Hi, I'd like us to build an automated flange marking workstation. Flange makers and pipe shops already have robot cells, but somebody still walks over to mark size, grade and heat number by hand. We want a free-standing unit that takes a flange from the robot, marks its rim permanently and gives it back. Now and then they'll want one line close to the outer edge of the flat face instead. A setter should manage that change in under ten minutes with hand tools. Figure on 150 machines a year, in the middle of the price range. Customers run these themselves and pay for every repair, so wearing parts must be quick to swap and easy to buy.

The first flanges have 77 to 83 mm bores and 144 mm rims, and weigh up to 10 kg. Other sizes can wait for a changeover. Marks go anywhere round the rim and anywhere within 120 mm of height without a hand setting, including square codes 25 mm wide. I want them 0.2 mm deep in ordinary flange steel, so they survive paint, with every bit of a character within 0.1 mm of its place. It should write at 100 mm/s and get round the rim at 120 degrees a second.

The robot sets the flange down flat from above, somewhere between 0.85 and 1.1 m off the floor. It needs to know that the flange is there and when the job is done. If the cell stops, nothing may sink and the flange must stay held. You get single-phase 230 V, 300 W, and shop air at 4 to 6 bar. The floor space is 1.25 by 0.65 m; hand controls, hoses and the screen may overhang. Keep it under 1.7 m high and 160 kg, so a pallet truck can shift it. Expect grinding dust.

## Design

**Marking 0.2 mm deep from a light machine**

A laser would need a light-tight enclosure round the robot's opening. A dragged scribe needs a steady side force and a stiff machine behind it. A small pin that hammers separate dots needs neither, and runs on the shop's air.

The pin has a 90 degree point with a 0.4 mm flat. A dot 0.2 mm deep displaces about 0.06 mm³; at 2,000 N/mm² that takes 0.12 J. A 17 mm piston gives 227 mm² × 0.4 N/mm² = 91 N at 4 bar. Less a mean 33 N of return spring, over a 9 mm gap, that is 0.5 J at best. Slow filling of the cylinder will eat part of it, so depth needs a test.

At 6 bar the piston pushes back on the head with 136 N. That is the load case for head, column and slide.

**Turn the flange, hold it by its bore**

Carrying the head round the flange would swing 8 kg with its cables through the robot's space. Turning the flange leaves the top open. The rim must stay free, so a bought three-jaw air chuck grips in the bore, and the flange lies on three steel bars 963 mm above the floor.

The jaws' outline runs from 75 to 84 mm across. A 77 mm bore leaves 0.9 mm a side for loading; an 83 mm bore leaves 0.5 mm of jaw travel. At 2 bar the chuck's piston gives 8,420 mm² × 0.2 = 1.7 kN, which the 1:3 wedges turn into about 5 kN of radial force before friction. At 6 bar each jaw pushes with 5 kN. A heel on its bar takes this in shear: 5,000 / (4 × 20) = 63 N/mm². Another bore size needs three other top jaws, one M8 screw each.

Chuck and flange have about 0.1 kg m² of inertia. Reaching 120 degrees a second in 0.1 s takes 2 N m. A 4.5 N m stepper through a 10:1 planetary gearbox gives about 21 N m while running, at 200 rev/min. The surplus keeps an open-loop motor from losing steps.

Two 8 mm tubes feed the chuck. A rotary union would allow endless turning but adds seals to replace. I let the chuck turn 180 degrees each way and unwind, which costs up to 3 s. A half-ring vane tells the home switch which way to unwind after a power cut.

**Placing dots closer than the gearbox can**

A common gearbox has 8 arcminutes of play, or 0.17 mm at the rim, which is too much by itself. I pay more for one with 3 arcminutes, or 0.06 mm. Even so, the chuck only indexes between characters, and a two-axis head places the dots. It travels 140 mm up and 80 mm across. On a 144 mm rim the middle 32 mm of the cross travel is usable, because the gap grows from 9 to 10.8 mm there and the stroke is 11 mm. A 25 mm code fits.

Each axis has one 15 mm profile rail, a toothed belt and a NEMA 17 stepper. The pulley moves 40 mm a turn, so its radius is 6.4 mm, and half of the motor's 0.55 N m gives 43 N. The upright slide weighs an estimated 2.2 kg, or 22 N. Its motor has a brake of 0.32 N m, which holds 50 N.

Recoil acts on the 8 mm base plate up to 130 mm from the back plate. On the plate's edge alone, with a 4 mm lever, 136 × 130 / 4 = 4.4 kN would pull on four M4 screws. A 25 mm corner block widens that joint to a 29 mm lever, which leaves 0.6 kN.

**Reaching the rim and the face by hand**

For marks on the rim, slide, lift and swivel change only with the job. Motors on them would add drivers and failures for a few moves a week, so two handwheels turn 16 × 4 trapezoidal screws. The column runs 630 mm on supported 20 mm shafts, and the collar rises 450 mm. Going from rim to face takes about 113 turns for a 38 mm high flange and 134 for a 120 mm one, with 40 mm of backing off to clear the flange, then two M6 screws clamp the swivel.

With the pin at its highest, recoil acts 692 mm above the shafts. Over 150 mm of block spacing that makes 136 × 692 / 150 / 2 = 314 N on each ball bushing block. Weight adds an estimated 200 N at the worst block, and the pin's offset from the column about 120 N sideways. Each is rated 882 N.

The column is welded tube stock, 140 × 70 × 4 mm. Such tube varies in size, so the collar runs on six PTFE-faced strips, three of them on screw-set gibs. The lift nut floats 1 mm each way for the same reason. Machining the whole tube true would cost more.

**A pin that can be swapped**

The 4 mm carbide needle is brazed into a light 42CrMo4 piston. It runs in a carbide bush in a hardened stainless 420 barrel. The barrel unscrews with a 26 mm spanner and brings spring, piston and needle along. Bush, seal, bumper and O-ring are bought parts.

**Cabinet and turntable**

The cabinet is 40 × 1.5 mm square tube with 1.2 mm panels and a 6 mm top. A cast base would be stiffer but heavy, and needs a pattern.

The turntable stands over a 490 mm opening with about 35 kg on it. Treated as a strip, the bare top would sag about 0.4 mm; two tube ribs welded below bring this to about 0.03 mm. They end 5 mm short of the frame, so that the top drops in from above.

**Making 150 a year**

This volume suits parts without tooling. Sheet is laser-cut and folded, tube is sawn and welded, and aluminium 6061 blocks are milled. Pedestal, bearing housing and spindle are turned from C45. Boring the pedestal wastes about 4.5 kg of steel, which I accept to avoid a casting. Thin sheet gets bend radii of one thickness, and turned parts keep their bearing seats to as few chuckings as possible.

**Wires, air and stopping**

The left bay holds supplies, drivers, computer and controller board. The right bay holds the chuck's regulator and the rotary motor. One 19-core cable with a plug serves the head. Its socket sits on a bracket in a window of the cover, so the cover comes off without any lead.

Two sensors on posts look for the flange, and a socket at the back carries start, ready, done and stop. A safety relay cuts motors and valves. The brake then holds the upright axis, and the closed-centre clamp valve traps the chuck's air.

**Assembly and service**

The cabinet is welded, painted and wired. The top goes on with pedestal, gearbox and motor, followed by spindle, chuck and jaws. The carriage runs onto its shafts with the column fitted, before the screw's tail support closes the end. The head is built on a bench and screwed to the collar there, where a straight driver reaches the swivel; the collar then closes round the column.

**Check against the brief**

- Marks round the rim, 120 mm of height, 25 mm codes: met, with 360 degrees, 140 mm (from 6 mm above the bars) and 32 mm.
- Line on the face: partly met. The pin reaches only 9 mm in from a 144 mm rim, enough for one narrow line. The lift serves flanges up to 120 mm high; with column and lift screw 70 mm shorter it would end at about 50 mm, and the tallest 10 kg flanges could be marked on the rim only. But the head stands over the flange there, so the column must be wound back by hand before the robot can load the next one from above. Would the buyer pay for a motor on the slide screw, or stop the robot and wind by hand for each face mark?
- 0.2 mm depth: to be tested.
- 0.1 mm position: to be tested. Strikes beside the chuck's axis could rock it within the gearbox's play, by 72 × 3 / 3,438 = 0.06 mm. The needle's play in bush and cylinder adds about 0.02 mm at its tip. That leaves 0.02 mm for the belts and for the timing of strikes on the move, both still to be tested. If they need more, the gearbox must have less play.
- 100 mm/s and 120 degrees a second: met for the axes by motor sizing. The pin looks too slow: to move its 30 g over 9 mm and back takes about 7 ms at 4 bar, or 0.7 mm of writing, before any filling time, and a dot is only 0.8 mm wide. A shorter gap and a valve nearer the pin must be worked out, then tested.
- 77 to 83 mm bores, 10 kg: met, though the smallest bore has only 0.9 mm a side for loading.
- Face changeover in ten minutes: to be tested; two to two and a half minutes of it is cranking.
- Loading height: met, 963 mm.
- Flange present and job done: met.
- Safe stop: met for the upright axis, 50 N of brake against 22 N. The flange's hold isn't shown; how long the trapped air holds must be tested.
- 300 W: not shown. At full load the supplies and computer take 158 + 156 + 30 = 344 W before losses. The draw in work must be added up, and the drivers' currents set to suit.
- 4 to 6 bar: the forces suffice at 4 bar; depth at that pressure is part of the test.
- Floor space: met, 1,120 mm over the feet by 600 mm from the front sensor to the shut-off valve's knob.
- Height: met, 1,586 mm with the screen fully raised.
- Mass: estimated at 125 to 150 kg, to be weighed. A pallet truck's forks fit below the sill rails, 154 mm up.
- Quick, easily bought spares: partly met. Bush, seals, belts and bearings are bought, and the pin unit unscrews whole. Pressed-in bush and bearings take longer to change, and needle and piston are replaced as a brazed pair, and the return spring is made to our drawing. So we stock the whole pin unit and the spindle in its housing as exchange parts.
- Grinding dust: not met. Roll-up covers must protect the shafts and a bellows must close the head round the pin, before a test in dust. The room these take from the travels must be worked out; the face mark needs all of the slide's travel toward the chuck, so the rear sensor post must make way for the cover there, and the work lamp must move out of the bellows.
- Price: not costed. Parts and labour must be added up and set against the market before release.

Weak spots: the column slide has no clamp and relies on thread friction while the pin shakes it; it must get a clamp screw like the collar's. The shafts are uncovered and the head cover is open toward the work, so grinding dust means regular wiping until both are covered. The chuck's hoses flex on every job, and their life is still to be tested.

The model below has neither the dust covers nor a clamp on the slide, nor a motor on its screw. The covers, the clamp, the pin's speed, the costing and the buyer's answer on the slide hold up its release.

design.py (build123d, millimetres) builds the pieces and their assembly, and ends with product, the parts list, where each made piece names the folder of its shop programs. Its other words: bodies: what moves as one, the first standing still; joins: how the copies of a body hold; joints: a tree, each at 0 in the pose drawn; stops: copies that meet at the end of a range; loops: pins that close a linkage; couples: gears, screws, belts and cables; springs: their two ends; cables: drawn only; order: each copy with the way it comes from, and how far; show: about six seconds of the product at work; along: threaded on before the wire is fixed; carries: the load of its use; yearly: how many are made in a year; spec: the ratings, loads, sizes and flows of such a product; drives: what moves each axis; tools: tool points with their payload; unit: two parts of one bought reducer or screw; tolerances: datums, sizes and fits that matter, by piece. Part 1 of 5:

FILE: design.py
"""Flange dot peen workstation: cabinet, column slide, head lift and swivel, two-axis marking head, air pin, rotary air chuck."""
import math
from functools import cache

from build123d import *


# Metric screws: pitch, tap drill, clearance hole, head, counterbore, key, nut across flats
PITCH = {3: 0.5, 4: 0.7, 5: 0.8, 6: 1, 8: 1.25, 10: 1.5, 12: 1.75}
CORE = {3: 2.5, 4: 3.3, 5: 4.2, 6: 5, 8: 6.8, 10: 8.5, 12: 10.2}
CLEAR = {3: 3.4, 4: 4.5, 5: 5.5, 6: 6.6, 8: 9, 10: 11}
HEAD = {3: 5.5, 4: 7, 5: 8.5, 6: 10, 8: 13, 10: 16}
SINK = {3: 6.5, 4: 8, 5: 9.5, 6: 11, 8: 14}
KEY = {3: 2.5, 4: 3, 5: 4, 6: 5, 8: 6, 10: 8}
NUT = {3: (5.5, 2.4), 4: (7, 3.2), 8: (13, 6.8), 12: (18, 6)}
STIFF_NUT = {4: (6.6, 5), 8: (12.2, 9.2)}
LEAD_IN, SPIGOT_PLAY, SEAT_GRIP = 0.5, 0.06, 0.01
BRUSHED = 0.25  # the break on cut edges of sheet and tube that a hand meets

# Cabinet
WIDTH, DEPTH, TABLE_Z, TOP_T = 1100, 550, 640, 6
TUBE, TUBE_WALL, TUBE_R = 40, 1.5, 2.5
LEG_Z, SILL_Z, DRAWER_RAIL_Z = 44, 174, 504
FRAME_TOP = TABLE_Z - TOP_T
HEADER_Z = FRAME_TOP - TUBE / 2
LEG_X, LEG_Y, FRONT_Y = (WIDTH - TUBE) / 2, (DEPTH - TUBE) / 2, -DEPTH / 2
LEG_L, LONG_L, SIDE_L = FRAME_TOP - LEG_Z, WIDTH - 2 * TUBE, DEPTH - 2 * TUBE
BAY_W, BAY_H = (WIDTH - 3 * TUBE) / 2, HEADER_Z - SILL_Z - TUBE
BAY_X, BAY_Z = (BAY_W + TUBE) / 2, (SILL_Z + HEADER_Z) / 2
WELD_GAP = 0.15  # plugs and panels are dressed to fit as they are tacked
PLUG_W, PLUG_T = TUBE - 2 * TUBE_WALL - 2 * WELD_GAP, 12
SHEET, PANEL_INSET = 1.2, 3
FLOOR_Z = SILL_Z + TUBE / 2 - PANEL_INSET
VENT_L, VENT_W, VENT_PITCH = 60, 5, (80, 14)
FOOT_D, FOOT_H, FOOT_STUD = 60, 33, 50
RIB_L, RIB_GAUGE = 480, 170  # under the table top, on both sides of the pedestal

# Doors and drawer
DOOR_GAP, DOOR_DEPTH, DOOR_SWING = 2.6, 16, 118
DOOR_W = BAY_W - 2 * DOOR_GAP
LEFT_DOOR_H, RIGHT_DOOR_H = DRAWER_RAIL_Z - SILL_Z - TUBE - 2 * DOOR_GAP, BAY_H - 2 * DOOR_GAP
PIVOT_X, PIVOT_BACK, PIVOT_D, PIVOT_HOLE, RIVET_NUT_HOLE = DOOR_W / 2 - 12, 8, 6, 6.4, 7
LATCH_X, LEFT_LATCH_Y, RIGHT_LATCH_Y = 49 - BAY_W / 2, 24, 23
LATCH_W, LATCH_H, LATCH_DROP, LOCK_DROP, LOCK_D = 30, 90, 22, 48, 16
STOP_W, STOP_H, STOP_T = 16, 60, 3
CAM_L, CAM_W, CAM_T, CAM_SQUARE, CAM_BACK, CAM_RAMP, CAM_RAMP_ANGLE = 44, 20, 3, 7, DOOR_DEPTH + STOP_T, 2.4, 25
CONTROL_HOLE, CONTROL_Y, CONTROL_PITCH, BUTTON_X = 22.5, 63, 70, -103
CONTROLS = [(BUTTON_X + k * CONTROL_PITCH, CONTROL_Y) for k in range(4)]
USB_X, USB_SCREWS = 165, 30
DOOR_EARTH_X, DOOR_CLIP_AT, DIVIDER_CLIP_AT = 150, (150, 20), (-120, -110)
DRAWER_H, DRAWER_OUT, DRAWER_TRAVEL = HEADER_Z - DRAWER_RAIL_Z - TUBE - 2 * DOOR_GAP, 70, 250
DRAWER_Z = (HEADER_Z + DRAWER_RAIL_Z) / 2
PULL_W, PULL_H, PULL_CUT = 126, 36, (116, 27)
RUNNER_L, RUNNER_H, RUNNER_T, RUNNER_BACK = 350, 35, 12.7, 18
RUNNER_FIXED_HOLES, RUNNER_DRAWER_HOLES = (60, 300), (30, 310)
TRAY_W, TRAY_L, TRAY_H, TRAY_DROP = BAY_W - 2 * RUNNER_T, 372, 48, 26
BEARER_H, BEARER_T = 36, 4

# Electrics, in the plane of their plate
PLATE_W, PLATE_H, PLATE_T, PLATE_Z, PLATE_SPACER = 450, 270, 4, 340, 15
PLATE_HOLES, PLATE_WINDOW = (430, 246), (60, 66)
SUPPLY_SIZE, SUPPLY_HOLES, SUPPLIES = (159, 97, 30), 78, [(125, 66), (125, -42)]
DRIVER_SIZE, DRIVER_HOLES, DRIVERS = (34, 100, 75), 112, [(-180, 66), (-130, 66), (-80, 66)]
RELAY_SIZE, RELAY_HOLES, RELAY_AT = (23, 90, 70), 102, (-25, 66)
STRIP_SIZE, STRIP_HOLES, STRIP_AT = (72, 20, 16), 82, (130, -116)
EARTHS = [(x, -116) for x in (10, 35, 60)]
TOOTHED_WASHER = (4.3, 8, 0.5)  # DIN 6798 A
EARTH_NUT_ZS = [TOOTHED_WASHER[2] + k * (NUT[4][1] + 1) for k in range(3)]  # a nut each for the stud, the incoming lug and the onward lug
BOARD_W, BOARD_H, BOARD_T, BOARD_HOLES, BOARD_AT, BOARD_SPACER = 150, 90, 1.6, (140, 80), (-115, -72), 10
BOARD_PLUGS = {"long": (-55, 37), "cross": (-35, 37), "rotary": (-15, 37), "head": (18, 37), "chuck home": (40, 37), "clamp": (56, 37), "serial": (-20, -37), "cell": (20, -37), "supply": (52, -37)}
COMPUTER_SIZE, COMPUTER_HOLES, COMPUTER_AT = (180, 130, 50), (196, 90), (20, -20)
ENTRY_AT, ENTRY_SIZE, ENTRY_CUT, ENTRY_SCREWS = (150, 140), (130, 36, 8), (100, 22), 116
ENTRY_HOLES = [(42, 6), (28, 6), (8, 12), (-12, 4), (-26, 4), (-40, 4)]
INLET_AT, INLET_CUT, INLET_SCREWS = (-170, 140), (28, 32), 40  # IEC 60320 C14
CELL_AT, CELL_HOLE, CABINET_EARTH_AT = (-60, 140), 16.5, (-110, 140)
MANIFOLD_AT, MANIFOLD_SIZE, MANIFOLD_SCREWS = (0, 150), (60, 24, 20), 30
SHUT_OFF_AT, SHUT_OFF_SIZE = (0, 50), (40, 36, 22)
CHUCK_REGULATOR_AT, AIR_GROMMETS, AIR_GROMMET_HOLE = (-120, 50), [(-205, 116), (-50, 106)], 13
GROMMET_AT, GROMMET_HOLE = (120, 40), 25

# Column slide
COLUMN_X, COLUMN_Y = -10, 190
RAIL_L, RAIL_GAUGE, RAIL_BASE, RAIL_FOOT, RAIL_HOLES = 850, 120, 45, 5, (200, 30)  # SBR20, drilled to order
SHAFT_D, SHAFT_Z, RAIL_HOLE, RAIL_X = 20, 27, 5.5, (RAIL_L - WIDTH) / 2
RAIL_HOLES_X = 2 * RAIL_HOLES[0] - RAIL_L / 2
BLOCK_L, BLOCK_W, BLOCK_H, BLOCK_TOP, BLOCK_HOLES, BLOCK_SPAN = 50, 48, 39, 50, 35, 150  # SBR20UU
CARRIAGE_L, CARRIAGE_W, CARRIAGE_T, CARRIAGE_Z = 200, 170, 12, TABLE_Z + BLOCK_TOP
CARRIAGE_SINK = 6.5
SCREW_D, SCREW_LEAD, SCREW_Z, JOURNAL_D, ABUTMENT_D = 16, 4, 27, 10, 14  # Tr16x4, whose core is 11.5
SCREW_BEARING, BEARING_FLANGE_D, BEARING_FLANGE_T = (JOURNAL_D, 26, 8), 28, 2  # flanged 6000
SCREW_SEAT = SCREW_BEARING[1] - SEAT_GRIP  # M7
SUPPORT_W, SUPPORT_H, SUPPORT_T, SUPPORT_HOLES, SUPPORT_RECESS, SUPPORT_SINK = 60, 46, 22, 44, BEARING_FLANGE_D + 3, 6
SCREW_SPACER = (JOURNAL_D + 0.2, ABUTMENT_D, SUPPORT_T - 2 * SCREW_BEARING[2])
LEAD_NUT_D, LEAD_NUT_L, LEAD_FLANGE, LEAD_FLANGE_T, LEAD_NUT_HOLES, LEAD_SINK = 26, 28, (50, 32), 10, 38, 5.5
NUT_BLOCK_W, NUT_BLOCK_L, NUT_BLOCK_BELOW, NUT_BLOCK_HOLES, NUT_BLOCK_X = 54, 30, 19, 40, -83
LEAD_NUT_BORE, SLIDE_AHEAD, SLIDE_STOP_X = LEAD_NUT_D + 0.5, 210, 58
SLIDE_NUT_X = COLUMN_X + NUT_BLOCK_X + NUT_BLOCK_L / 2
TAIL_X = COLUMN_X + SLIDE_STOP_X + HEAD[8] / 2 + SLIDE_AHEAD
SLIDE_BACK = SLIDE_NUT_X - NUT_BLOCK_L + WIDTH / 2 - SUPPORT_T
WHEEL_D, WHEEL_HUB_D, WHEEL_HUB_L, WHEEL_RIM_Z, HANDLE_R, HANDLE_D, HANDLE_TOP = 98, 34, 28, 26, 37, 18, 88
WHEEL_KEY, WHEEL_KEY_Z, WHEEL_KEYWAY = (3, 3, 16), 14, 1.8  # DIN 6885

# Column and lift
COLUMN_W, COLUMN_D, COLUMN_H, COLUMN_WALL, COLUMN_R, COLUMN_BEVEL = 140, 70, 672, 4, 8, 35  # EN 10219
COLUMN_Z = CARRIAGE_Z + CARRIAGE_T
INSERT_PLAY, INSERT_R = 1, 6  # foot and cap go into the smallest tube that the standard allows
COLUMN_FOOT_T, COLUMN_FOOT_HOLES = 12, (40, 40)
CAP_H, CAP_SCREWS, CAP_SCREW_DROP = 40, (-11, 38, 54), 24  # the screws stand between the tracks of the gibs
LIFT_X, LIFT_SCREW_L, LIFT_DOWN, LIFT_UP = 46, 550, 200, 250
LIFT_BLOCK, LIFT_DROP, NUT_FLOAT = (34, 56, 58), 20, 1
LIFT_NUT_BORE = LEAD_NUT_D + 2 * NUT_FLOAT
LIFT_NUT_SHOULDER = 12  # ISO 7379, longer than the nut's flange and a washer
LIFT_KEY_W, LIFT_KEY_L, LIFT_KEY_T, LIFT_KEY_HOLES, SLOT_W = 18, 40, 12, 20, 19
COLLAR_W, COLLAR_H, COLLAR_Z, COLLAR_FRONT, COLLAR_BACK_T = 176, 88, 1072, 100, 12
LINER_W, LINER_T, LINER_PLAY, FRONT_LINERS = 30, 2, 0.1, (-46, 46)
GIB_T, GIB_ROOM, GIB_SCREWS, GIB_SEAT_D, GIB_SEAT, BACK_GIBS = 2.5, 1.2, 70, 6.2, 1, (-38, 16)
BED_X, BED_Y = (size / 2 + LINER_T + LINER_PLAY for size in (COLUMN_W, COLUMN_D))
POCKET_X, POCKET_Y = (bed + GIB_T + GIB_ROOM for bed in (BED_X, BED_Y))
COLLAR_BACK_HOLES, KNOB_X = (164, 36), -58  # the knob presses beside the column's side wall
SCALE_W, SCALE_T, SCALE_X, SCALE_MARGIN, TICK_PITCH, TICK_W, TICK_DEPTH, TICK_SHORT, TICK_LONG = 15, 1, 14, 3, 2, 0.15, 0.3, 7, 12

# Swivel
DISC_D, FLANGE_T, DISC_T = 155, 14, 16
FLANGE_SPIGOT, DISC_SPIGOT, SPIGOT_H = 40, 60, 4
FLANGE_HOLES, FLANGE_SINK, DISC_HOLES, DISC_SINK = (84, 50), 8, (72, 60), 9
SWIVEL_R, SWIVEL_START, SWIVEL_RANGE, SWIVEL_SLOT = 71.5, 45, 90, 7
SWIVEL_Y = COLUMN_Y - COLLAR_FRONT - FLANGE_T

# Head; each belt axis is laid out along its rail (x), across it (y) and above its plate (z)
HEAD_RIGHT, HEAD_W, HEAD_D, HEAD_H, HEAD_BEVEL, HEAD_Z = 82, 140, 195, 262, 45, 1067
HEAD_Y, HEAD_BACK_T = SWIVEL_Y - DISC_T, 10
COVER_SIDE_SCREWS, COVER_END_SCREW, COVER_GAP, COVER_RELIEF = (28, 88), -17, 0.4, 1.5
SOCKET_Y, SOCKET_Z, SOCKET_HOLE, SOCKET_SCREWS, SOCKET_FLANGE = -50, -81, 26, 29, 37
SOCKET_BRACKET, SOCKET_BRACKET_W, SOCKET_FOOT_HOLES, SOCKET_FOOT_Z = (62, 32, 2), 44, 24, 23
SOCKET_X = SHEET + COVER_GAP - HEAD_W
CHUCK_X, PIN_Y, PIN_Z = 300, -40, 972
GUIDE_W, GUIDE_H, GUIDE_PITCH, GUIDE_SINK = 15, 15, 60, 5.3  # profile rail 15
RUNNER_BLOCK, RUNNER_BLOCK_TOP, RUNNER_BLOCK_HOLES = (61.4, 34), 28, 26
HEAD_PLATE_T, BASE_X, PLATE_EDGE = 8, 20, -20
CROSS_X = BASE_X + RUNNER_BLOCK_TOP + HEAD_PLATE_T
LONG_TRAVEL, CROSS_TRAVEL, LONG_AT, CROSS_RISE = 140, 80, 67, 32
LONG_Z = PIN_Z + CROSS_RISE + LONG_AT
BASE_L, BASE_W, BASE_SCREWS, BASE_SINK = 240, HEAD_Y - HEAD_BACK_T - PIN_Y, (-105, -50, 50, 105), 4.5
BASE_GROOVE, CORNER_W, CORNER_L, CORNER_X, CORNER_SINK, CORNER_BASE_SCREWS, CORNER_BACK_SCREWS = 1.5, 25, 150, 15, 7.5, (-52, 0, 52), (-65, -40, 40, 65)
BASE_GROOVE_XS = (BASE_X - HEAD_RIGHT - HEAD_PLATE_T - 0.05, BASE_X - HEAD_RIGHT + 0.05)
CROSS_L, CROSS_W, CROSS_SINK, ANCHOR_SINK = 166, 70, 4.2, 3.5
GUIDE_EXTRA, PULLEY_EXTRA = 70, 20  # beyond the travel
BELT_Y, BELT_Z, BELT_W, BELT_PITCH, BELT_BACK, BELT_TOOTH, PULLEY_TEETH, PULLEY_OD = 34, 9, 10, 2, 0.63, 0.75, 20, 12.22  # GT2
MOTOR_W, MOTOR_L, MOTOR_HOLES, MOTOR_PILOT, MOTOR_SHAFT, TENSION = 42.3, 48, 31, 22, 5, 4  # NEMA 17
BRAKE_D, BRAKE_L = 39, 17
BUFFER_D, BUFFER_H, BUFFER_Y = 10, 10, -13.5
ANCHOR_L, ANCHOR_T, ANCHOR_FOOT, ANCHOR_HEEL, ANCHOR_HOLES, CLAMP_SCREW_Z = 20, 8, 3.5, 14.5, 12, 18.5
ANCHOR_Y = BELT_Y - PULLEY_OD / 2 - BELT_BACK - ANCHOR_T / 2
CLAMP_T, CLAMP_BITE, FLAG_Z, FLAG_L = 2, 0.1, 26.5, 30
CLAMP_TEETH, CLAMP_GROOVE_W, CLAMP_GROOVE = 9, 1.2, 0.5
CLAMP_L = (CLAMP_TEETH + 1) * BELT_PITCH - CLAMP_GROOVE_W
CLAMP_Y = BELT_Y - PULLEY_OD / 2 + BELT_TOOTH - CLAMP_BITE - CLAMP_GROOVE
HOME_Y, HOME_IN, HOME_HOLES, LAMP_AT = 55, 5, 19, (25, 58)
LEAD_CLIP_AT, TUBE_CLIP_AT = (-58, 62), (-90, -116)
LOOP_CLIP_X, LOOP_CLIP_YS = -40, (-13, 1)  # behind the base plate, at the fixed end of the leads that follow the long axis
PIN_VALVE_AT, PIN_VALVE_SIZE, PIN_VALVE_HOLES = (5, 42), (56, 30, 19), 21

# Pin; lengths on the barrel run from its shoulder
HOLDER_W, HOLDER_TOP, HOLDER_T, HOLDER_POCKET, HOLDER_THREAD, HOLDER_SINK, PORT_Z = 42, 28, 18, 10, 8.5, 6, 4.2
BARREL_M, BARREL_PITCH, BARREL_REAR, BARREL_THREAD, BARREL_RELIEF, BARREL_NECK = 26, 1, 8.4, 7, 1.6, 24.4
BARREL_D, BARREL_COLLAR, BARREL_CONE, BARREL_NOSE_D, BARREL_L, BARREL_FLATS = 28, 8, 30, 10, 99, 26
PISTON_D, PISTON_PLAY, PISTON_L, STEM_D, STEM_L = 17, 0.06, 4, 6.6, 9
PISTON_RING, GROOVE_D, GROOVE_W = (14, PISTON_D, 1.5), 13.9, 1.6
GROOVE_Z = (PISTON_L - GROOVE_W) / 2
PIN_D, PIN_L, PIN_SET, PIN_STROKE, BRAZE_GAP = 4, 120, 5.5, 11, 0.05
PIN_BUSH, PIN_BUSH_GRIP, PIN_BUMPER, BUMPER_SINK = (PIN_D + 0.016, 7, 8), 0.01, (11, 19.5, 3), 1.5  # the bush is DIN 179
BUMPER_SEAT = PIN_BUMPER[1] + 0.5
CROWN_Z = PIN_BUMPER[2] - BUMPER_SINK + PISTON_L - HOLDER_POCKET
SPRING_OD, SPRING_WIRE, SPRING_L, SPRING_FREE, SPRING_COILS, SPRING_BORE, PIN_BORE = 10, 1.1, 30, 44, 12, 11, 6.8  # 25 N at rest, 44 N at full stroke
VENT_D, VENT_Z = 2, 5

# Rotary axis
PEDESTAL_D, PEDESTAL_H, PEDESTAL_BORE, PEDESTAL_FLOOR, PEDESTAL_SCREW_R, TABLE_HOLE = 125, 88, 96, 8, 55, 86
ACCESS_D, ACCESS_Z, ACCESS_ANGLE = 16, 73, 245
HOUSING_T, NECK_D, HOUSING_H, HOUSING_ANGLE, HOUSING_BORE = 14, 90, 51, 20, 55
SPINDLE_BEARING, BEARING_ZS, SEAL, SEAL_Z = (35, 62, 14), (-3, 29), (45, 62, 7), 44  # 6007
HOUSING_SEATS = (SPINDLE_BEARING[1] + 0.02, SPINDLE_BEARING[1] - 0.01)  # the lower outer ring slides, the upper is pressed
SPINDLE_SPACER, PRELOAD_SPRING = (SPINDLE_BEARING[0] + 0.15, 43, BEARING_ZS[1] - BEARING_ZS[0] - SPINDLE_BEARING[2]), (55, 61.5, 3)
HUB_D, HUB_Z, HUB_T, HUB_SPIGOT, HUB_SCREW_R = 85, 54, 14, 40, 32
STUB_D, STUB_Z, SPINDLE_THREAD_Z, SPINDLE_KEY, SPINDLE_KEY_Z = 20, -35, -12.5, (6, 6, 18), -24  # DIN 6885
SPINDLE_PITCH, SPINDLE_SEAT, SPINDLE_SEAT_Z, KEYWAY_DEPTH = 1.5, SPINDLE_BEARING[0] + 0.01, BEARING_ZS[0] + 1, 3.5
COUPLING_D, COUPLING_L, COUPLING_Z = 44, 54, 21
GEARBOX_D, GEARBOX_L, GEARBOX_PILOT, GEARBOX_SCREW_R, GEAR_RATIO = 80, 110, 60, 35, 10
BIG_MOTOR_W, BIG_MOTOR_L, BIG_MOTOR_HOLES, BIG_MOTOR_PILOT, BIG_MOTOR_SHAFT, BIG_MOTOR_FLANGE = 86, 80, 69.6, 73, 14, 10  # NEMA 34
INDEX_ANGLE, INDEX_FLAT, INDEX_HOLES, INDEX_Z, INDEX_BELOW, INDEX_SIZE = 155, 43.5, 10, 35.5, 8, (17, 32, 17)
VANE_R, VANE_W, VANE_T, VANE_SCREW_ANGLE = 53, 20, 5, 60
CHUCK_D, CHUCK_H, BACK_PLATE_T, BACK_PLATE_SINK, CHUCK_RECESS, CHUCK_SCREW_R, CHUCK_SINK = 166, 115, 13, 11, 130, 74, 38
JAW_ANGLES, JAW_W, JAW_FOOT_W, JAW_Z, JAW_FOOT_H, JAW_TOP, JAW_INNER = (60, 180, 300), 20, 34, 84, 19, 122, 15
CYLINDER_D, CYLINDER_Z, CHUCK_PISTON_T, ROD_D = 125, 14, 24, 70
CLAMP_OVER, CLAMP_OPEN, WEDGE_SLOPE, WEDGE_R, WEDGE_T = 6, 9, 1 / 3, 24, 9
CHUCK_PORTS = [(-14, 64), (14, 26)]
BAR_OUTER, BAR_H, BAR_SCREWS, BAR_SINK, TENON_R, TENON_W, TENON_H = 146, 32, (53, 75), 14, 64, 6, 2.5
TENON_SLOT, TOP_JAW_CHAMFER = TENON_H + 0.5, 1
GRIP_R, TOP_JAW_H, TOP_JAW_ANGLE, TOP_JAW_TIP, TOP_JAW_SCREW_R, TOP_JAW_SINK = 40, 45.5, 40, 3, 29, 8.5
BAR_HEEL, BAR_SEAT, BAR_SEAT_END = 4, 2.5, GRIP_R + 0.5
TOP_JAW_Z = JAW_TOP + BAR_H - BAR_SEAT
WORK_D, WORK_T, WORK_FACE_D, WORK_FACE_H, WORK_CIRCLE, WORK_HOLE = 144, 35, 98, 3, 118, 14

# Sensor posts, regulator, valve
POST_W, POST_H = 30, 388
POST_T, POST_BEND, POST_FOOT, POST_SCREWS = 10, 15, 85, (52, 72)
POST_SLOT, POST_SLOT_W, POST_HOLE_Z, SENSOR_Z = (210, 374), 12.5, 146, 350
POSTS = [(300, -270, 0), (318, 215, 180)]
TABLE_GROMMET, TABLE_GROMMET_HOLE = (262, -215), 11
REGULATOR_OUT, REGULATOR_Z, REGULATOR_NECK, REGULATOR_PORT, REGULATOR_W = 28, 1090, 30, -34, 40
G_EIGHTH, G_QUARTER, FITTING_L = 9.7, 13.2, 14  # ISO 228 pipe threads
BRACKET_W, BRACKET_H, BRACKET_L, BRACKET_T, BRACKET_HOLES, BRACKET_HOLE_Z = 62, 25, 50, 3, 48, 17
CLAMP_VALVE_AT, CLAMP_VALVE_HOLES = (445, 215), 22
UNIONS = [((138, 150, 874), (0, 0, 1)), ((531, -67, 756), (15, 5, -28)), ((526, 45, 729), (16, 10, -29))]
PAD_AT, PAD_SIZE, MOUSE_AT = (-125, -140), (260, 210, 3), (-155, -150)

# Monitor and arm
ARM_Z, ARM_L, LINK_W, LINK_H, LINK_GAP = 1111, 352, 20, 22, 36
ARM_SWING, MONITOR_SWING = (-93, 69), (-190, 10)  # until the links meet their bracket, and the monitor the swivel or the links
ARM_PLATE, ARM_AXIS, LUG_H, LUG_GAP, ARM_PIN_D = (50, 166, 15), 11.5, 15, 4, 8
ARM_BORE, LUG_R = ARM_PIN_D + 0.2, 8
ARM_SCREWS_Y, ARM_SCREWS_Z, ARM_SINK, THRUST_WASHER = 35, (-72, -6), 5.5, 1.6
KNUCKLE_W, KNUCKLE_REACH, VESA, VESA_PLATE, VESA_T = 30, 28, 75, 95, 6  # VESA 75
MONITOR_W, MONITOR_H, MONITOR_T, MONITOR_HUMP, MONITOR_RISE, MONITOR_ROLL, BEZEL, CHIN = 504, 306, 18, 27, 63, 2, 13, 22

UP, DOWN, LEFT, RIGHT, FRONT, BACK = (0, 0, 1), (0, 0, -1), (-1, 0, 0), (1, 0, 0), (0, -1, 0), (0, 1, 0)
CUT = Mode.SUBTRACT


# ---------------------------------------------------------------- places and features

def facing(way, origin=(0, 0, 0), x=None):
    """A frame whose z points that way; on a wall its y points up."""
    return Plane(origin, x or {BACK: LEFT, RIGHT: BACK, LEFT: FRONT}.get(way, RIGHT), way).location


def on(frame, points=((0, 0),), z=0, under=False):
    return [frame * Pos(x, y, z) * Rot(180 * under, 0, 0) for x, y in points]


def spots(points=((0, 0),), z=0, under=False, frame=Location()):
    return Locations(*on(frame, points, z, under))


def grid(dx, dy, nx=2, ny=2, at=(0, 0)):
    return [(at[0] + dx * (i - (nx - 1) / 2), at[1] + dy * (j - (ny - 1) / 2)) for i in range(nx) for j in range(ny)]


def pair(dx, dy=0, at=(0, 0)):
    return [(at[0] + side * dx / 2, at[1] + side * dy / 2) for side in (-1, 1)]


def polar(r, angle):
    return r * math.cos(math.radians(angle)), r * math.sin(math.radians(angle))


def circle_of(r, count, start=0):
    return [polar(r, start + 360 * k / count) for k in range(count)]


def radial(r, angle, z):
    """A frame on a cylinder's skin that looks outward."""
    return Rot(0, 0, angle) * facing(RIGHT, (r, 0, z))


def block(xs, ys, zs, mode=Mode.ADD):
    """A box between two limits on each axis; a single number is a centred width."""
    spans = [s if isinstance(s, tuple) else (-s / 2, s / 2) for s in (xs, ys, zs)]
    with Locations(tuple((a + b) / 2 for a, b in spans)):
        Box(*(abs(b - a) for a, b in spans), mode=mode)


def rod(d, z0, z1, mode=Mode.ADD):
    with Locations((0, 0, (z0 + z1) / 2)):
        Cylinder(d / 2, abs(z1 - z0), mode=mode)


def drilled(d, depth):
    """A blind hole with the point of a 118 degree drill."""
    rod(d, 0, -depth, CUT)
    with Locations((0, 0, -depth)):
        Cone(0, d / 2, 0.3 * d, align=(Align.CENTER, Align.CENTER, Align.MAX), mode=CUT)


def tapped(m, depth):
    """A blind thread, drilled three pitches deeper."""
    drilled(CORE[m], depth + 3 * PITCH[m])
    rod(m, 0, -depth, CUT)


def counterbored(m, sink, through):
    rod(CLEAR[m], 0, -through, CUT)
    rod(SINK[m], 0, -sink, CUT)


def rims(part, *circles):
    """The edges about z that have these diameters and heights."""
    return [e for e in part.edges().filter_by(GeomType.CIRCLE) for d, z in circles if abs(2 * e.radius - d) < 0.01 and (e.arc_center - Vector(0, 0, z)).length < 0.01]


def fold(a, b, t, radius=None):
    """Section of a right-angle bend, its inner radius t unless given: its outer corner at the origin, its legs along x and y."""
    radius = radius or t
    with BuildSketch() as section:
        Polygon((0, 0), (a, 0), (a, t), (t, t), (t, b), (0, b), align=None)
        fillet(section.vertices().sort_by_distance((t, t, 0))[0], radius)
        fillet(section.vertices().sort_by_distance((0, 0, 0))[0], radius + t)
    return section.sketch


def hexagon(across_flats, z):
    with BuildSketch(Plane.XY.offset(z)) as section:
        RegularPolygon(across_flats / 2, 6, major_radius=False)
    return section.sketch


# Hole patterns that two pieces share
LEGS = grid(2 * LEG_X, 2 * LEG_Y)
RAILS = pair(0, RAIL_GAUGE, (RAIL_X, COLUMN_Y))
RAIL_SCREWS = [p for x, y in RAILS for p in grid(*RAIL_HOLES, 4, 2, (x + RAIL_HOLES_X, y))]
SUPPORT_SCREWS = [p for x in (-WIDTH / 2, TAIL_X) for p in pair(0, SUPPORT_HOLES, (x + SUPPORT_T / 2, COLUMN_Y))]
POST_FEET = [(x, y + polar(reach, turn)[0]) for x, y, turn in POSTS for reach in POST_SCREWS]
BLOCKS = grid(BLOCK_SPAN, RAIL_GAUGE)
BLOCK_SCREWS = [p for at in BLOCKS for p in grid(BLOCK_HOLES, BLOCK_HOLES, at=at)]
NUT_BLOCK_SCREWS = pair(0, NUT_BLOCK_HOLES, (NUT_BLOCK_X, 0))
COLUMN_SCREWS = grid(*COLUMN_FOOT_HOLES, 3, 2)
PEDESTAL_SCREWS, HOUSING_SCREWS = circle_of(PEDESTAL_SCREW_R, 4, 0), circle_of(PEDESTAL_SCREW_R, 4, HOUSING_ANGLE)
GEARBOX_SCREWS, HUB_SCREWS, CHUCK_SCREWS = circle_of(GEARBOX_SCREW_R, 4, 45), circle_of(HUB_SCREW_R, 6, 30), circle_of(CHUCK_SCREW_R, 3)
SWIVEL_SCREWS = circle_of(SWIVEL_R, 2, SWIVEL_START + SWIVEL_RANGE)
VANE_SCREWS = [polar(VANE_R, side * VANE_SCREW_ANGLE) for side in (-1, 1)]
CHUCK_REGULATOR_SCREWS = pair(BRACKET_HOLES, 0, (CHUCK_REGULATOR_AT[0], CHUCK_REGULATOR_AT[1] + BRACKET_HOLE_Z))
SOCKET_FOOT_SCREWS = pair(0, SOCKET_FOOT_HOLES, (SOCKET_X + SOCKET_FOOT_Z, SOCKET_Z))
CARRIAGE_SCREWS, ANCHOR_SCREWS = grid(RUNNER_BLOCK_HOLES, RUNNER_BLOCK_HOLES), pair(ANCHOR_HOLES, 0, (0, ANCHOR_Y))
ARM_SCREWS = [p for z in ARM_SCREWS_Z for p in pair(ARM_SCREWS_Y, 0, (0, z))]
BOARD_POSTS = grid(BOARD_HOLES[0] / 2, BOARD_HOLES[1], 3, 2)
UNIT_SCREWS = [p for at in DRIVERS for p in pair(0, DRIVER_HOLES, at)] + pair(0, RELAY_HOLES, RELAY_AT) + pair(STRIP_HOLES, 0, STRIP_AT)
SUPPLY_SCREWS = [p for at in SUPPLIES for p in pair(SUPPLY_HOLES, 0, at)]
LONG_ON_CROSS = Pos(0, CROSS_RISE, 0) * Rot(0, 0, -90)  # the long carriage, seen on the cross plate
VANE_TURN = Rot(0, 0, INDEX_ANGLE - 90)  # one end of the vane stands over the home switch


def guide_screws(travel):
    return grid(GUIDE_PITCH, 0, (travel + GUIDE_EXTRA) // GUIDE_PITCH + 1, 1)


def pulleys(travel):
    """Motor and idler."""
    return pair(travel + 2 * PULLEY_EXTRA, 0, (0, BELT_Y))


def buffers(travel):
    return pair(travel + RUNNER_BLOCK[0] + BUFFER_D, 0, (0, BUFFER_Y))


def home(travel):
    return HOME_IN - travel / 2, HOME_Y


# ---------------------------------------------------------------- cabinet

@cache
def frame_tube(length, pivots=(), side=1):
    """Square tube along x, with holes for the doors' rivet nuts in its upper (1) or lower (-1) wall."""
    with BuildPart() as tube:
        with BuildSketch(Plane.YZ):
            RectangleRounded(TUBE, TUBE, TUBE_R)
            RectangleRounded(TUBE - 2 * TUBE_WALL, TUBE - 2 * TUBE_WALL, TUBE_R - TUBE_WALL, mode=CUT)
        extrude(amount=length / 2, both=True)
        for x in pivots:
            with Locations((x, PIVOT_BACK - TUBE / 2)):
                rod(RIVET_NUT_HOLE, 0, side * TUBE / 2, CUT)
    return tube.part


def make_leg():
    with BuildPart() as leg:
        add(frame_tube(LEG_L))
        chamfer(leg.edges().group_by(Axis.X)[-1], BRUSHED)
    return leg.part


def make_back_rail():
    return frame_tube(LONG_L)


def make_sill_rail():
    return frame_tube(LONG_L, (PIVOT_X - BAY_X, PIVOT_X + BAY_X))


def make_header_rail():
    return frame_tube(LONG_L, (PIVOT_X + BAY_X,), -1)


def make_drawer_rail():
    return frame_tube(BAY_W, (PIVOT_X,), -1)


def make_side_rail():
    return frame_tube(SIDE_L)


def make_frame_post():
    return frame_tube(BAY_H)


def make_table_rib():
    return frame_tube(RIB_L)


def leg_plug(m):
    with BuildPart() as plug:
        with BuildSketch():
            RectangleRounded(PLUG_W, PLUG_W, 2)
            Circle(m / 2, mode=CUT)
        extrude(amount=PLUG_T)
    return plug.part


def make_foot_plug():
    return leg_plug(12)


def make_top_plug():
    return leg_plug(6)


def make_table_top():
    with BuildPart() as top:
        with BuildSketch():
            RectangleRounded(WIDTH, DEPTH, TUBE_R)
            with Locations((CHUCK_X, PIN_Y)):
                Circle(TABLE_HOLE / 2, mode=CUT)
                with Locations(*PEDESTAL_SCREWS):
                    Circle(CLEAR[6] / 2, mode=CUT)
            with Locations(TABLE_GROMMET):
                Circle(TABLE_GROMMET_HOLE / 2, mode=CUT)
        extrude(amount=-TOP_T)
        with spots(LEGS):
            CounterSinkHole(CLEAR[6] / 2, 1.12 * 6, counter_sink_angle=90)  # ISO 10642 M6
        with spots(RAIL_SCREWS + SUPPORT_SCREWS + POST_FEET):
            Hole(5 / 2)
        with spots(pair(CLAMP_VALVE_HOLES, 0, CLAMP_VALVE_AT)):
            Hole(4 / 2)
    return top.part


def panel(w, h):
    """A flat sheet that is stitch welded into an opening of the frame."""
    with BuildPart() as sheet:
        block(w - 2 * WELD_GAP, h - 2 * WELD_GAP, (-SHEET, 0))
    return sheet.part


def make_side_panel():
    return panel(SIDE_L, BAY_H)


def make_divider():
    with BuildPart() as divider:
        add(panel(SIDE_L, BAY_H))
        with spots([GROMMET_AT]):
            Hole(GROMMET_HOLE / 2)
    return divider.part


def make_floor_panel():
    with BuildPart() as floor:
        add(panel(BAY_W, SIDE_L))
        with BuildSketch():
            with Locations((0, SIDE_L / 3)), GridLocations(*VENT_PITCH, 4, 3):  # air inlet
                SlotOverall(VENT_L, VENT_W)
        extrude(amount=-SHEET, mode=CUT)
        chamfer(floor.edges(Select.LAST).group_by(Axis.Z)[0], BRUSHED)
        with spots(grid(*COMPUTER_HOLES, at=COMPUTER_AT)):
            Hole(CLEAR[4] / 2)
    return floor.part


def back_panel():
    with BuildPart() as back:
        add(panel(BAY_W, BAY_H))
        with BuildSketch():
            with Locations((0, BAY_H / 2 - 20)), GridLocations(*VENT_PITCH, 5, 2):  # air outlet
                SlotOverall(VENT_L, VENT_W)
        extrude(amount=-SHEET, mode=CUT)
        chamfer(back.edges(Select.LAST).group_by(Axis.Z)[-1], BRUSHED)
    return back.part


def make_left_back_panel():
    with BuildPart() as back:
        add(back_panel())
        for at, size in ((ENTRY_AT, ENTRY_CUT), (INLET_AT, INLET_CUT)):
            with spots([at]):
                block(*size, (-SHEET, 0), CUT)
        with spots([CELL_AT]):
            Hole(CELL_HOLE / 2)
        with spots(pair(INLET_SCREWS, 0, INLET_AT)):
            Hole(CLEAR[3] / 2)
        with spots(pair(ENTRY_SCREWS, 0, ENTRY_AT) + grid(*PLATE_HOLES, at=(0, PLATE_Z - BAY_Z)) + [CABINET_EARTH_AT]):
            Hole(CLEAR[4] / 2)
    return back.part


def make_right_back_panel():
    with BuildPart() as back:
        add(back_panel())
        with spots(pair(MANIFOLD_SCREWS, 0, MANIFOLD_AT) + pair(MANIFOLD_SCREWS, 0, SHUT_OFF_AT) + CHUCK_REGULATOR_SCREWS):
            Hole(CLEAR[4] / 2)
        with spots(AIR_GROMMETS):
            Hole(AIR_GROMMET_HOLE / 2)
    return back.part


def make_slide_bearer():
    with BuildPart() as bearer:
        block(SIDE_L - 2 * WELD_GAP, BEARER_H, (-BEARER_T, 0))
        with spots([(FRONT_Y + RUNNER_BACK + x, 0) for x in RUNNER_FIXED_HOLES]):
            Hole(4 / 2)
    return bearer.part


def make_door_stop():
    with BuildPart() as stop:
        block((0, STOP_W), STOP_H, (-STOP_T, 0))
    return stop.part


def pan(w, h):
    """A front with four edges folded back."""
    corner = 2 * SHEET
    with BuildPart() as front:
        block(w - 2 * corner, h - 2 * corner, (-SHEET, 0))
        for turn, across, along in ((0, w, h), (90, h, w), (180, w, h), (270, h, w)):
            edge = Rot(0, 0, turn) * facing(BACK, (-across / 2, 0, 0), RIGHT)
            extrude(edge * fold(2 * corner, DOOR_DEPTH, SHEET), amount=along / 2 - corner, both=True)
    return front.part


def door(h, latch_y):
    with BuildPart() as leaf:
        add(pan(DOOR_W, h))
        with spots([(LATCH_X, latch_y)]):
            Hole(CONTROL_HOLE / 2)
        with spots([(LATCH_X, latch_y - LOCK_DROP)]):
            Hole(LOCK_D / 2 + 0.25)
        with Locations(facing(BACK, (PIVOT_X, 0, -PIVOT_BACK))):
            Cylinder(PIVOT_HOLE / 2, h, mode=CUT)
    return leaf.part


def make_right_door():
    return door(RIGHT_DOOR_H, RIGHT_LATCH_Y)


def make_left_door():
    with BuildPart() as leaf:
        add(door(LEFT_DOOR_H, LEFT_LATCH_Y))
        with spots(CONTROLS):
            Hole(CONTROL_HOLE / 2)
        with spots([(USB_X, CONTROL_Y)]):
            block(15, 8, (-SHEET, 0), CUT)  # USB type A
            with spots(pair(USB_SCREWS)):
                Hole(CLEAR[3] / 2)
        with Locations(facing(FRONT, (DOOR_EARTH_X, -LEFT_DOOR_H / 2, -PIVOT_BACK))):
            Hole(CLEAR[4] / 2, SHEET)  # earth stud
    return leaf.part


def make_latch_cam():
    """The ramp on its leading edge draws the door onto its stop."""
    ramp = CAM_RAMP / math.tan(math.radians(CAM_RAMP_ANGLE))
    with BuildPart() as cam:
        with BuildSketch():
            with Locations((CAM_W / 4 - CAM_L / 2, 0)):
                RectangleRounded(CAM_L + CAM_W / 2, CAM_W, 1)
            Rectangle(CAM_SQUARE + 0.2, CAM_SQUARE + 0.2, mode=CUT)
        extrude(amount=-CAM_T)
        with BuildSketch(Plane.YZ):
            Polygon((CAM_W / 2 - ramp, 0), (CAM_W / 2, -CAM_RAMP), (CAM_W / 2, 0), align=None)
        extrude(amount=CAM_L, both=True, mode=CUT)
    return cam.part


def folded_drawer_front():
    with BuildPart() as front:
        add(pan(DOOR_W, DRAWER_H))
        block(*PULL_CUT, (-SHEET, 0), CUT)
    return front.part


def make_drawer_front():
    with BuildPart() as front:
        add(folded_drawer_front())
        edges = front.edges().filter_by(lambda edge: edge.length > 2 * SHEET)
        chamfer([*edges.group_by(Axis.Z)[0], *edges.filter_by(Axis.Z)], BRUSHED)
    return front.part


def make_drawer_tray():
    """Its open front edge is welded to the drawer front."""
    corner = 2 * SHEET
    with BuildPart() as tray:
        block(TRAY_W - 2 * corner, (0, TRAY_L - corner), (0, SHEET))
        wall = fold(2 * corner, TRAY_H, SHEET)
        for way, x in ((FRONT, -TRAY_W / 2), (BACK, TRAY_W / 2)):
            extrude(facing(way, (x, (TRAY_L - corner) / 2, 0)) * wall, amount=(TRAY_L - corner) / 2, both=True)
        extrude(facing(LEFT, (0, TRAY_L, 0)) * wall, amount=TRAY_W / 2 - corner, both=True)
        with spots([(RUNNER_BACK - SHEET + y, TRAY_DROP) for y in RUNNER_DRAWER_HOLES], frame=facing(RIGHT)):
            Cylinder(CLEAR[4] / 2, TRAY_W, mode=CUT)
    return tray.part


def make_electrical_plate():
    with BuildPart() as plate:
        with BuildSketch():
            RectangleRounded(PLATE_W, PLATE_H, 5)
            with Locations(*pair(BOARD_HOLES[0] / 2, 0, BOARD_AT)):
                RectangleRounded(*PLATE_WINDOW, 5, mode=CUT)  # behind the board, to save weight
        extrude(amount=-PLATE_T)
        with spots(grid(*PLATE_HOLES)):
            Hole(CLEAR[4] / 2)
        with spots(SUPPLY_SCREWS):
            Hole(CLEAR[3] / 2)
        with spots(UNIT_SCREWS + EARTHS):
            Hole(4 / 2)
        with spots(BOARD_POSTS, frame=Pos(*BOARD_AT)):
            Hole(3 / 2)
    return plate.part


def make_controller_board():
    with BuildPart() as board:
        block(BOARD_W, BOARD_H, (0, BOARD_T))
        with spots(BOARD_POSTS):
            Hole(3.2 / 2)
    return board.part


# ---------------------------------------------------------------- column slide and lift

def make_carriage_plate():
    with BuildPart() as plate:
        with BuildSketch():
            RectangleRounded(CARRIAGE_L, CARRIAGE_W, 2)
        extrude(amount=CARRIAGE_T)
        with spots(BLOCK_SCREWS + NUT_BLOCK_SCREWS, CARRIAGE_T):
            counterbored(6, CARRIAGE_SINK, CARRIAGE_T)
        with spots(COLUMN_SCREWS, under=True):
            counterbored(6, CARRIAGE_SINK, CARRIAGE_T)
        with spots([(SLIDE_STOP_X, 0)]):
            Hole(8 / 2)  # for the screw whose head meets the tail support
    return plate.part


def bearing_seat(length):
    """The bore for a lead screw's two bearings, with a lead-in and a recess for the flange at each end."""
    seat, recess, near, far = SCREW_SEAT / 2, SUPPORT_RECESS / 2, -BEARING_FLANGE_T, BEARING_FLANGE_T - SUPPORT_T
    with BuildPart() as bore:
        with BuildSketch(Plane.XZ):
            Polygon((0, 0), (0, -length), (recess, -length), (recess, far), (seat + LEAD_IN, far), (seat, far + LEAD_IN),
                    (seat, near - LEAD_IN), (seat + LEAD_IN, near), (recess, near), (recess, 0), align=None)
        revolve(axis=Axis.Z)
    return bore.part


def make_screw_support():
    """One bore takes a flanged bearing from each side; the tail support has one bearing only."""
    with BuildPart() as support:
        block(SUPPORT_W, (-SCREW_Z, SUPPORT_H - SCREW_Z), (-SUPPORT_T, 0))
        add(bearing_seat(SUPPORT_T), mode=CUT)
        with spots(pair(SUPPORT_HOLES), frame=facing(BACK, (0, SUPPORT_H - SCREW_Z, -SUPPORT_T / 2))):
            counterbored(5, SUPPORT_SINK, SUPPORT_H)
    return support.part


def make_screw_spacer():
    """It stands between the inner rings, so that the handwheel's nut doesn't load the balls."""
    return ring(*SCREW_SPACER)


def make_slide_nut_block():
    top = BLOCK_TOP - SCREW_Z
    with BuildPart() as nut_block:
        block(NUT_BLOCK_W, (-NUT_BLOCK_BELOW, top), (-NUT_BLOCK_L, 0))
        Hole(LEAD_NUT_BORE / 2)
        with spots(pair(LEAD_NUT_HOLES)):
            tapped(5, 10)
        with spots(pair(NUT_BLOCK_HOLES), frame=facing(BACK, (0, top, -NUT_BLOCK_L / 2))):
            tapped(6, 12.5)
    return nut_block.part


def make_column():
    slot_z = COLLAR_Z - LIFT_DROP - COLUMN_Z + (LIFT_UP - LIFT_DOWN) / 2
    with BuildPart() as column:
        with BuildSketch():
            RectangleRounded(COLUMN_W, COLUMN_D, COLUMN_R)
            RectangleRounded(COLUMN_W - 2 * COLUMN_WALL, COLUMN_D - 2 * COLUMN_WALL, COLUMN_R - COLUMN_WALL, mode=CUT)
        extrude(amount=COLUMN_H)
        with Locations(Pos(-COLUMN_W / 2, 0, COLUMN_H) * Rot(0, 45, 0)):
            Box(COLUMN_BEVEL * math.sqrt(2), COLUMN_D, COLUMN_BEVEL * math.sqrt(2), mode=CUT)
        with BuildSketch(Plane.XZ):
            with Locations((LIFT_X, slot_z)):  # its ends stop the lift
                SlotOverall(LIFT_UP + LIFT_DOWN + LIFT_KEY_L, SLOT_W, rotation=90)
            with Locations(*[(x, COLUMN_H - CAP_SCREW_DROP) for x in CAP_SCREWS]):
                Circle(CLEAR[5] / 2)
        extrude(amount=-COLUMN_D / 2, mode=CUT)
    return column.part


def column_insert():
    """The outline of foot and cap, which lie against the column's back wall."""
    with BuildSketch() as section, Locations((0, INSERT_PLAY)):
        RectangleRounded(*(size - 2 * COLUMN_WALL - 2 * INSERT_PLAY for size in (COLUMN_W, COLUMN_D)), INSERT_R)
    return section.sketch


def make_column_foot():
    with BuildPart() as foot:
        extrude(column_insert(), amount=COLUMN_FOOT_T)
        with spots(COLUMN_SCREWS):
            Hole(6 / 2)
    return foot.part


def make_column_cap():
    """It closes the column and carries the lift screw."""
    with BuildPart() as cap:
        extrude(column_insert(), amount=-CAP_H)
        with Locations(Pos(-COLUMN_W / 2, 0, 0) * Rot(0, 45, 0)):
            Box(COLUMN_BEVEL * math.sqrt(2), COLUMN_D, COLUMN_BEVEL * math.sqrt(2), mode=CUT)
        with Locations((LIFT_X, 0)):
            add(bearing_seat(CAP_H), mode=CUT)
        with Locations(*[facing(BACK, (x, COLUMN_D / 2 - COLUMN_WALL, -CAP_SCREW_DROP)) for x in CAP_SCREWS]):
            tapped(5, 10)
    return cap.part


def make_lift_nut_block():
    w, d, h = LIFT_BLOCK
    back = POCKET_Y - LIFT_KEY_T
    with BuildPart() as nut_block:
        block(w, (back - d, back), h)
        Hole(LIFT_NUT_BORE / 2)
        with spots(pair(0, LEAD_NUT_HOLES), -h / 2, under=True):
            tapped(5, 11)
        with spots(pair(0, LIFT_KEY_HOLES), frame=facing(BACK)):
            rod(5, 0, back, CUT)
    return nut_block.part


def make_lift_key():
    with BuildPart() as key:
        with BuildSketch():
            SlotOverall(LIFT_KEY_L, LIFT_KEY_W, rotation=90)
        extrude(amount=-LIFT_KEY_T)
        with spots(pair(0, LIFT_KEY_HOLES)):
            Hole(CLEAR[5] / 2)
    return key.part


def make_collar():
    with BuildPart() as collar:
        block(COLLAR_W, (-COLLAR_FRONT, POCKET_Y), COLLAR_H)
        block((-BED_X, POCKET_X), (-BED_Y, POCKET_Y), COLLAR_H, CUT)
        with spots(grid(*COLLAR_BACK_HOLES), POCKET_Y, frame=facing(BACK)):
            tapped(6, 15)
        with spots(z=COLLAR_FRONT, frame=facing(FRONT)):
            rod(FLANGE_SPIGOT, 0, -SPIGOT_H - 1, CUT)
            chamfer(collar.edges().filter_by(GeomType.CIRCLE).sort_by(Axis.Y)[0], LEAD_IN)
            with spots(grid(*FLANGE_HOLES)):
                tapped(6, 12)
        with spots(ARM_SCREWS, COLLAR_W / 2, frame=facing(LEFT, (0, 0, ARM_Z - COLLAR_Z))):
            rod(5, 0, BED_X - COLLAR_W / 2, CUT)
        with spots(z=COLLAR_W / 2, frame=facing(RIGHT)):
            with spots(pair(BRACKET_HOLES, 0, (0, REGULATOR_Z + BRACKET_HOLE_Z - COLLAR_Z))):
                rod(4, 0, POCKET_X - COLLAR_W / 2, CUT)
            with spots(pair(0, GIB_SCREWS)):
                rod(6, 0, POCKET_X - COLLAR_W / 2, CUT)
    return collar.part

def make_collar_back():
    with BuildPart() as back:
        block(COLLAR_W, COLLAR_H, (0, COLLAR_BACK_T))
        with spots(grid(*COLLAR_BACK_HOLES)):
            Hole(CLEAR[6] / 2)
        with spots(pair(0, LIFT_KEY_HOLES, (-LIFT_X, -LIFT_DROP))):
            Hole(CLEAR[5] / 2)
        with spots([(-KNOB_X, 0)]):
            Hole(8 / 2)
        with spots([p for x in BACK_GIBS for p in pair(0, GIB_SCREWS, (-x, 0))]):
            Hole(6 / 2)
    return back.part


def make_wear_liner():
    """Its steel back is bonded to the collar or a gib; its PTFE face runs on the column."""
    with BuildPart() as liner:
        block(LINER_W, COLLAR_H, LINER_T)
    return liner.part


def make_gib():
    """Two set screws sit in its back and take up the tube's tolerance and the wear."""
    with BuildPart() as gib:
        block(LINER_W, COLLAR_H, GIB_T)
        with spots(pair(0, GIB_SCREWS), GIB_T / 2):
            rod(GIB_SEAT_D, 0, -GIB_SEAT, CUT)
    return gib.part


TICKS = [(y, TICK_SHORT if y % 10 else TICK_LONG) for y in range(0, LIFT_DOWN + LIFT_UP + 1, TICK_PITCH)]


def make_height_scale():
    """It is read at the collar's lower edge."""
    with BuildPart() as scale_strip:
        block(SCALE_W, (-SCALE_MARGIN, LIFT_DOWN + LIFT_UP + SCALE_MARGIN), (0, SCALE_T))
        chamfer(scale_strip.edges().group_by(Axis.Z)[-1], BRUSHED)
        for length in (TICK_SHORT, TICK_LONG):
            with Locations(*[((length - TICK_LONG) / 2, y) for y, tick in TICKS if tick == length]):
                block(length, TICK_W, (SCALE_T - TICK_DEPTH, SCALE_T), CUT)
    return scale_strip.part


# ---------------------------------------------------------------- swivel and head

def make_swivel_flange():
    spigot = FLANGE_SPIGOT - SPIGOT_PLAY
    end = math.degrees((SWIVEL_SLOT - 6) / 2 / SWIVEL_R)  # the slots' ends stop the M6 screws
    with BuildPart() as flange:
        rod(DISC_D, -FLANGE_T, 0)
        rod(spigot, -FLANGE_T - SPIGOT_H, -FLANGE_T)
        rod(DISC_SPIGOT, 0, -SPIGOT_H - 1, CUT)
        chamfer(rims(flange, (DISC_D, 0), (DISC_D, -FLANGE_T), (DISC_SPIGOT, 0), (spigot, -FLANGE_T - SPIGOT_H)), LEAD_IN)
        with spots(grid(*FLANGE_HOLES)):
            counterbored(6, FLANGE_SINK, FLANGE_T)
        with BuildSketch():
            for start in (SWIVEL_START, SWIVEL_START + 180):
                SlotArc(Edge.make_circle(SWIVEL_R, start_angle=start + end, end_angle=start + SWIVEL_RANGE - end), SWIVEL_SLOT)
        extrude(amount=-FLANGE_T, dir=UP, mode=CUT)
    return flange.part


def make_swivel_disc():
    spigot = DISC_SPIGOT - 2 * SPIGOT_PLAY
    with BuildPart() as disc:
        rod(DISC_D, 0, DISC_T)
        rod(spigot, -SPIGOT_H, 0)
        chamfer(rims(disc, (DISC_D, 0), (DISC_D, DISC_T), (spigot, -SPIGOT_H)), LEAD_IN)
        with spots(grid(*DISC_HOLES), under=True):
            counterbored(6, DISC_SINK, DISC_T)
        with spots(SWIVEL_SCREWS):
            Hole(6 / 2)
    return disc.part


def make_head_back_plate():
    h = HEAD_H - 2 * SHEET
    with BuildPart() as plate:
        block((SHEET - HEAD_W, 0), h, (0, HEAD_BACK_T))
        with spots(grid(*DISC_HOLES, at=(COLUMN_X - HEAD_RIGHT, COLLAR_Z - HEAD_Z))):
            Hole(6 / 2)
        with spots([(BASE_X - HEAD_PLATE_T / 2 - HEAD_RIGHT, LONG_Z - HEAD_Z + z) for z in BASE_SCREWS], under=True):
            counterbored(4, BASE_SINK, HEAD_BACK_T)
        block(BASE_GROOVE_XS, h, (HEAD_BACK_T - BASE_GROOVE, HEAD_BACK_T), CUT)  # locates the base plate
        with spots([(BASE_X - HEAD_PLATE_T - CORNER_W / 2 - HEAD_RIGHT, LONG_Z - CORNER_X - HEAD_Z + z) for z in CORNER_BACK_SCREWS]):
            Hole(5 / 2)
        with spots(SOCKET_FOOT_SCREWS):
            Hole(4 / 2)
        with Locations(*[facing(LEFT, (SHEET - HEAD_W, y, HEAD_BACK_T / 2)) for y in COVER_SIDE_SCREWS]):
            tapped(4, 8)
        with Locations(facing(BACK, (COVER_END_SCREW, h / 2, HEAD_BACK_T / 2)), facing(FRONT, (COVER_END_SCREW, -h / 2, HEAD_BACK_T / 2))):
            tapped(4, 8)
    return plate.part


def axis_plate(length, width, travel):
    """The plate of a belt axis: rail, buffers, idler, home switch, and slots in which the motor tensions the belt."""
    motor, idler = pulleys(travel)
    with BuildPart() as plate:
        block(length, (PLATE_EDGE, width), (-HEAD_PLATE_T, 0))
        with BuildSketch(), Locations(motor):
            SlotCenterToCenter(TENSION, MOTOR_PILOT + 0.2)
            with GridLocations(MOTOR_HOLES, MOTOR_HOLES, 2, 2):
                SlotCenterToCenter(TENSION, CLEAR[3])
        extrude(amount=-HEAD_PLATE_T, mode=CUT)
        with spots(guide_screws(travel) + buffers(travel) + [idler]):
            Hole(4 / 2)
        with spots(pair(0, HOME_HOLES, home(travel))):
            Hole(3 / 2)
    return plate.part


def make_head_base_plate():
    with BuildPart() as plate:
        add(axis_plate(BASE_L, BASE_W + BASE_GROOVE, LONG_TRAVEL))
        with spots(pair(0, PIN_VALVE_HOLES, PIN_VALVE_AT)):
            Hole(3 / 2)
        with spots([(CORNER_X + x, BASE_W - CORNER_W / 2) for x in CORNER_BASE_SCREWS]):
            Hole(5 / 2)
        with Locations(*[facing(BACK, (x, BASE_W + BASE_GROOVE, -HEAD_PLATE_T / 2)) for x in BASE_SCREWS]):
            tapped(4, 9.5)
    return plate.part
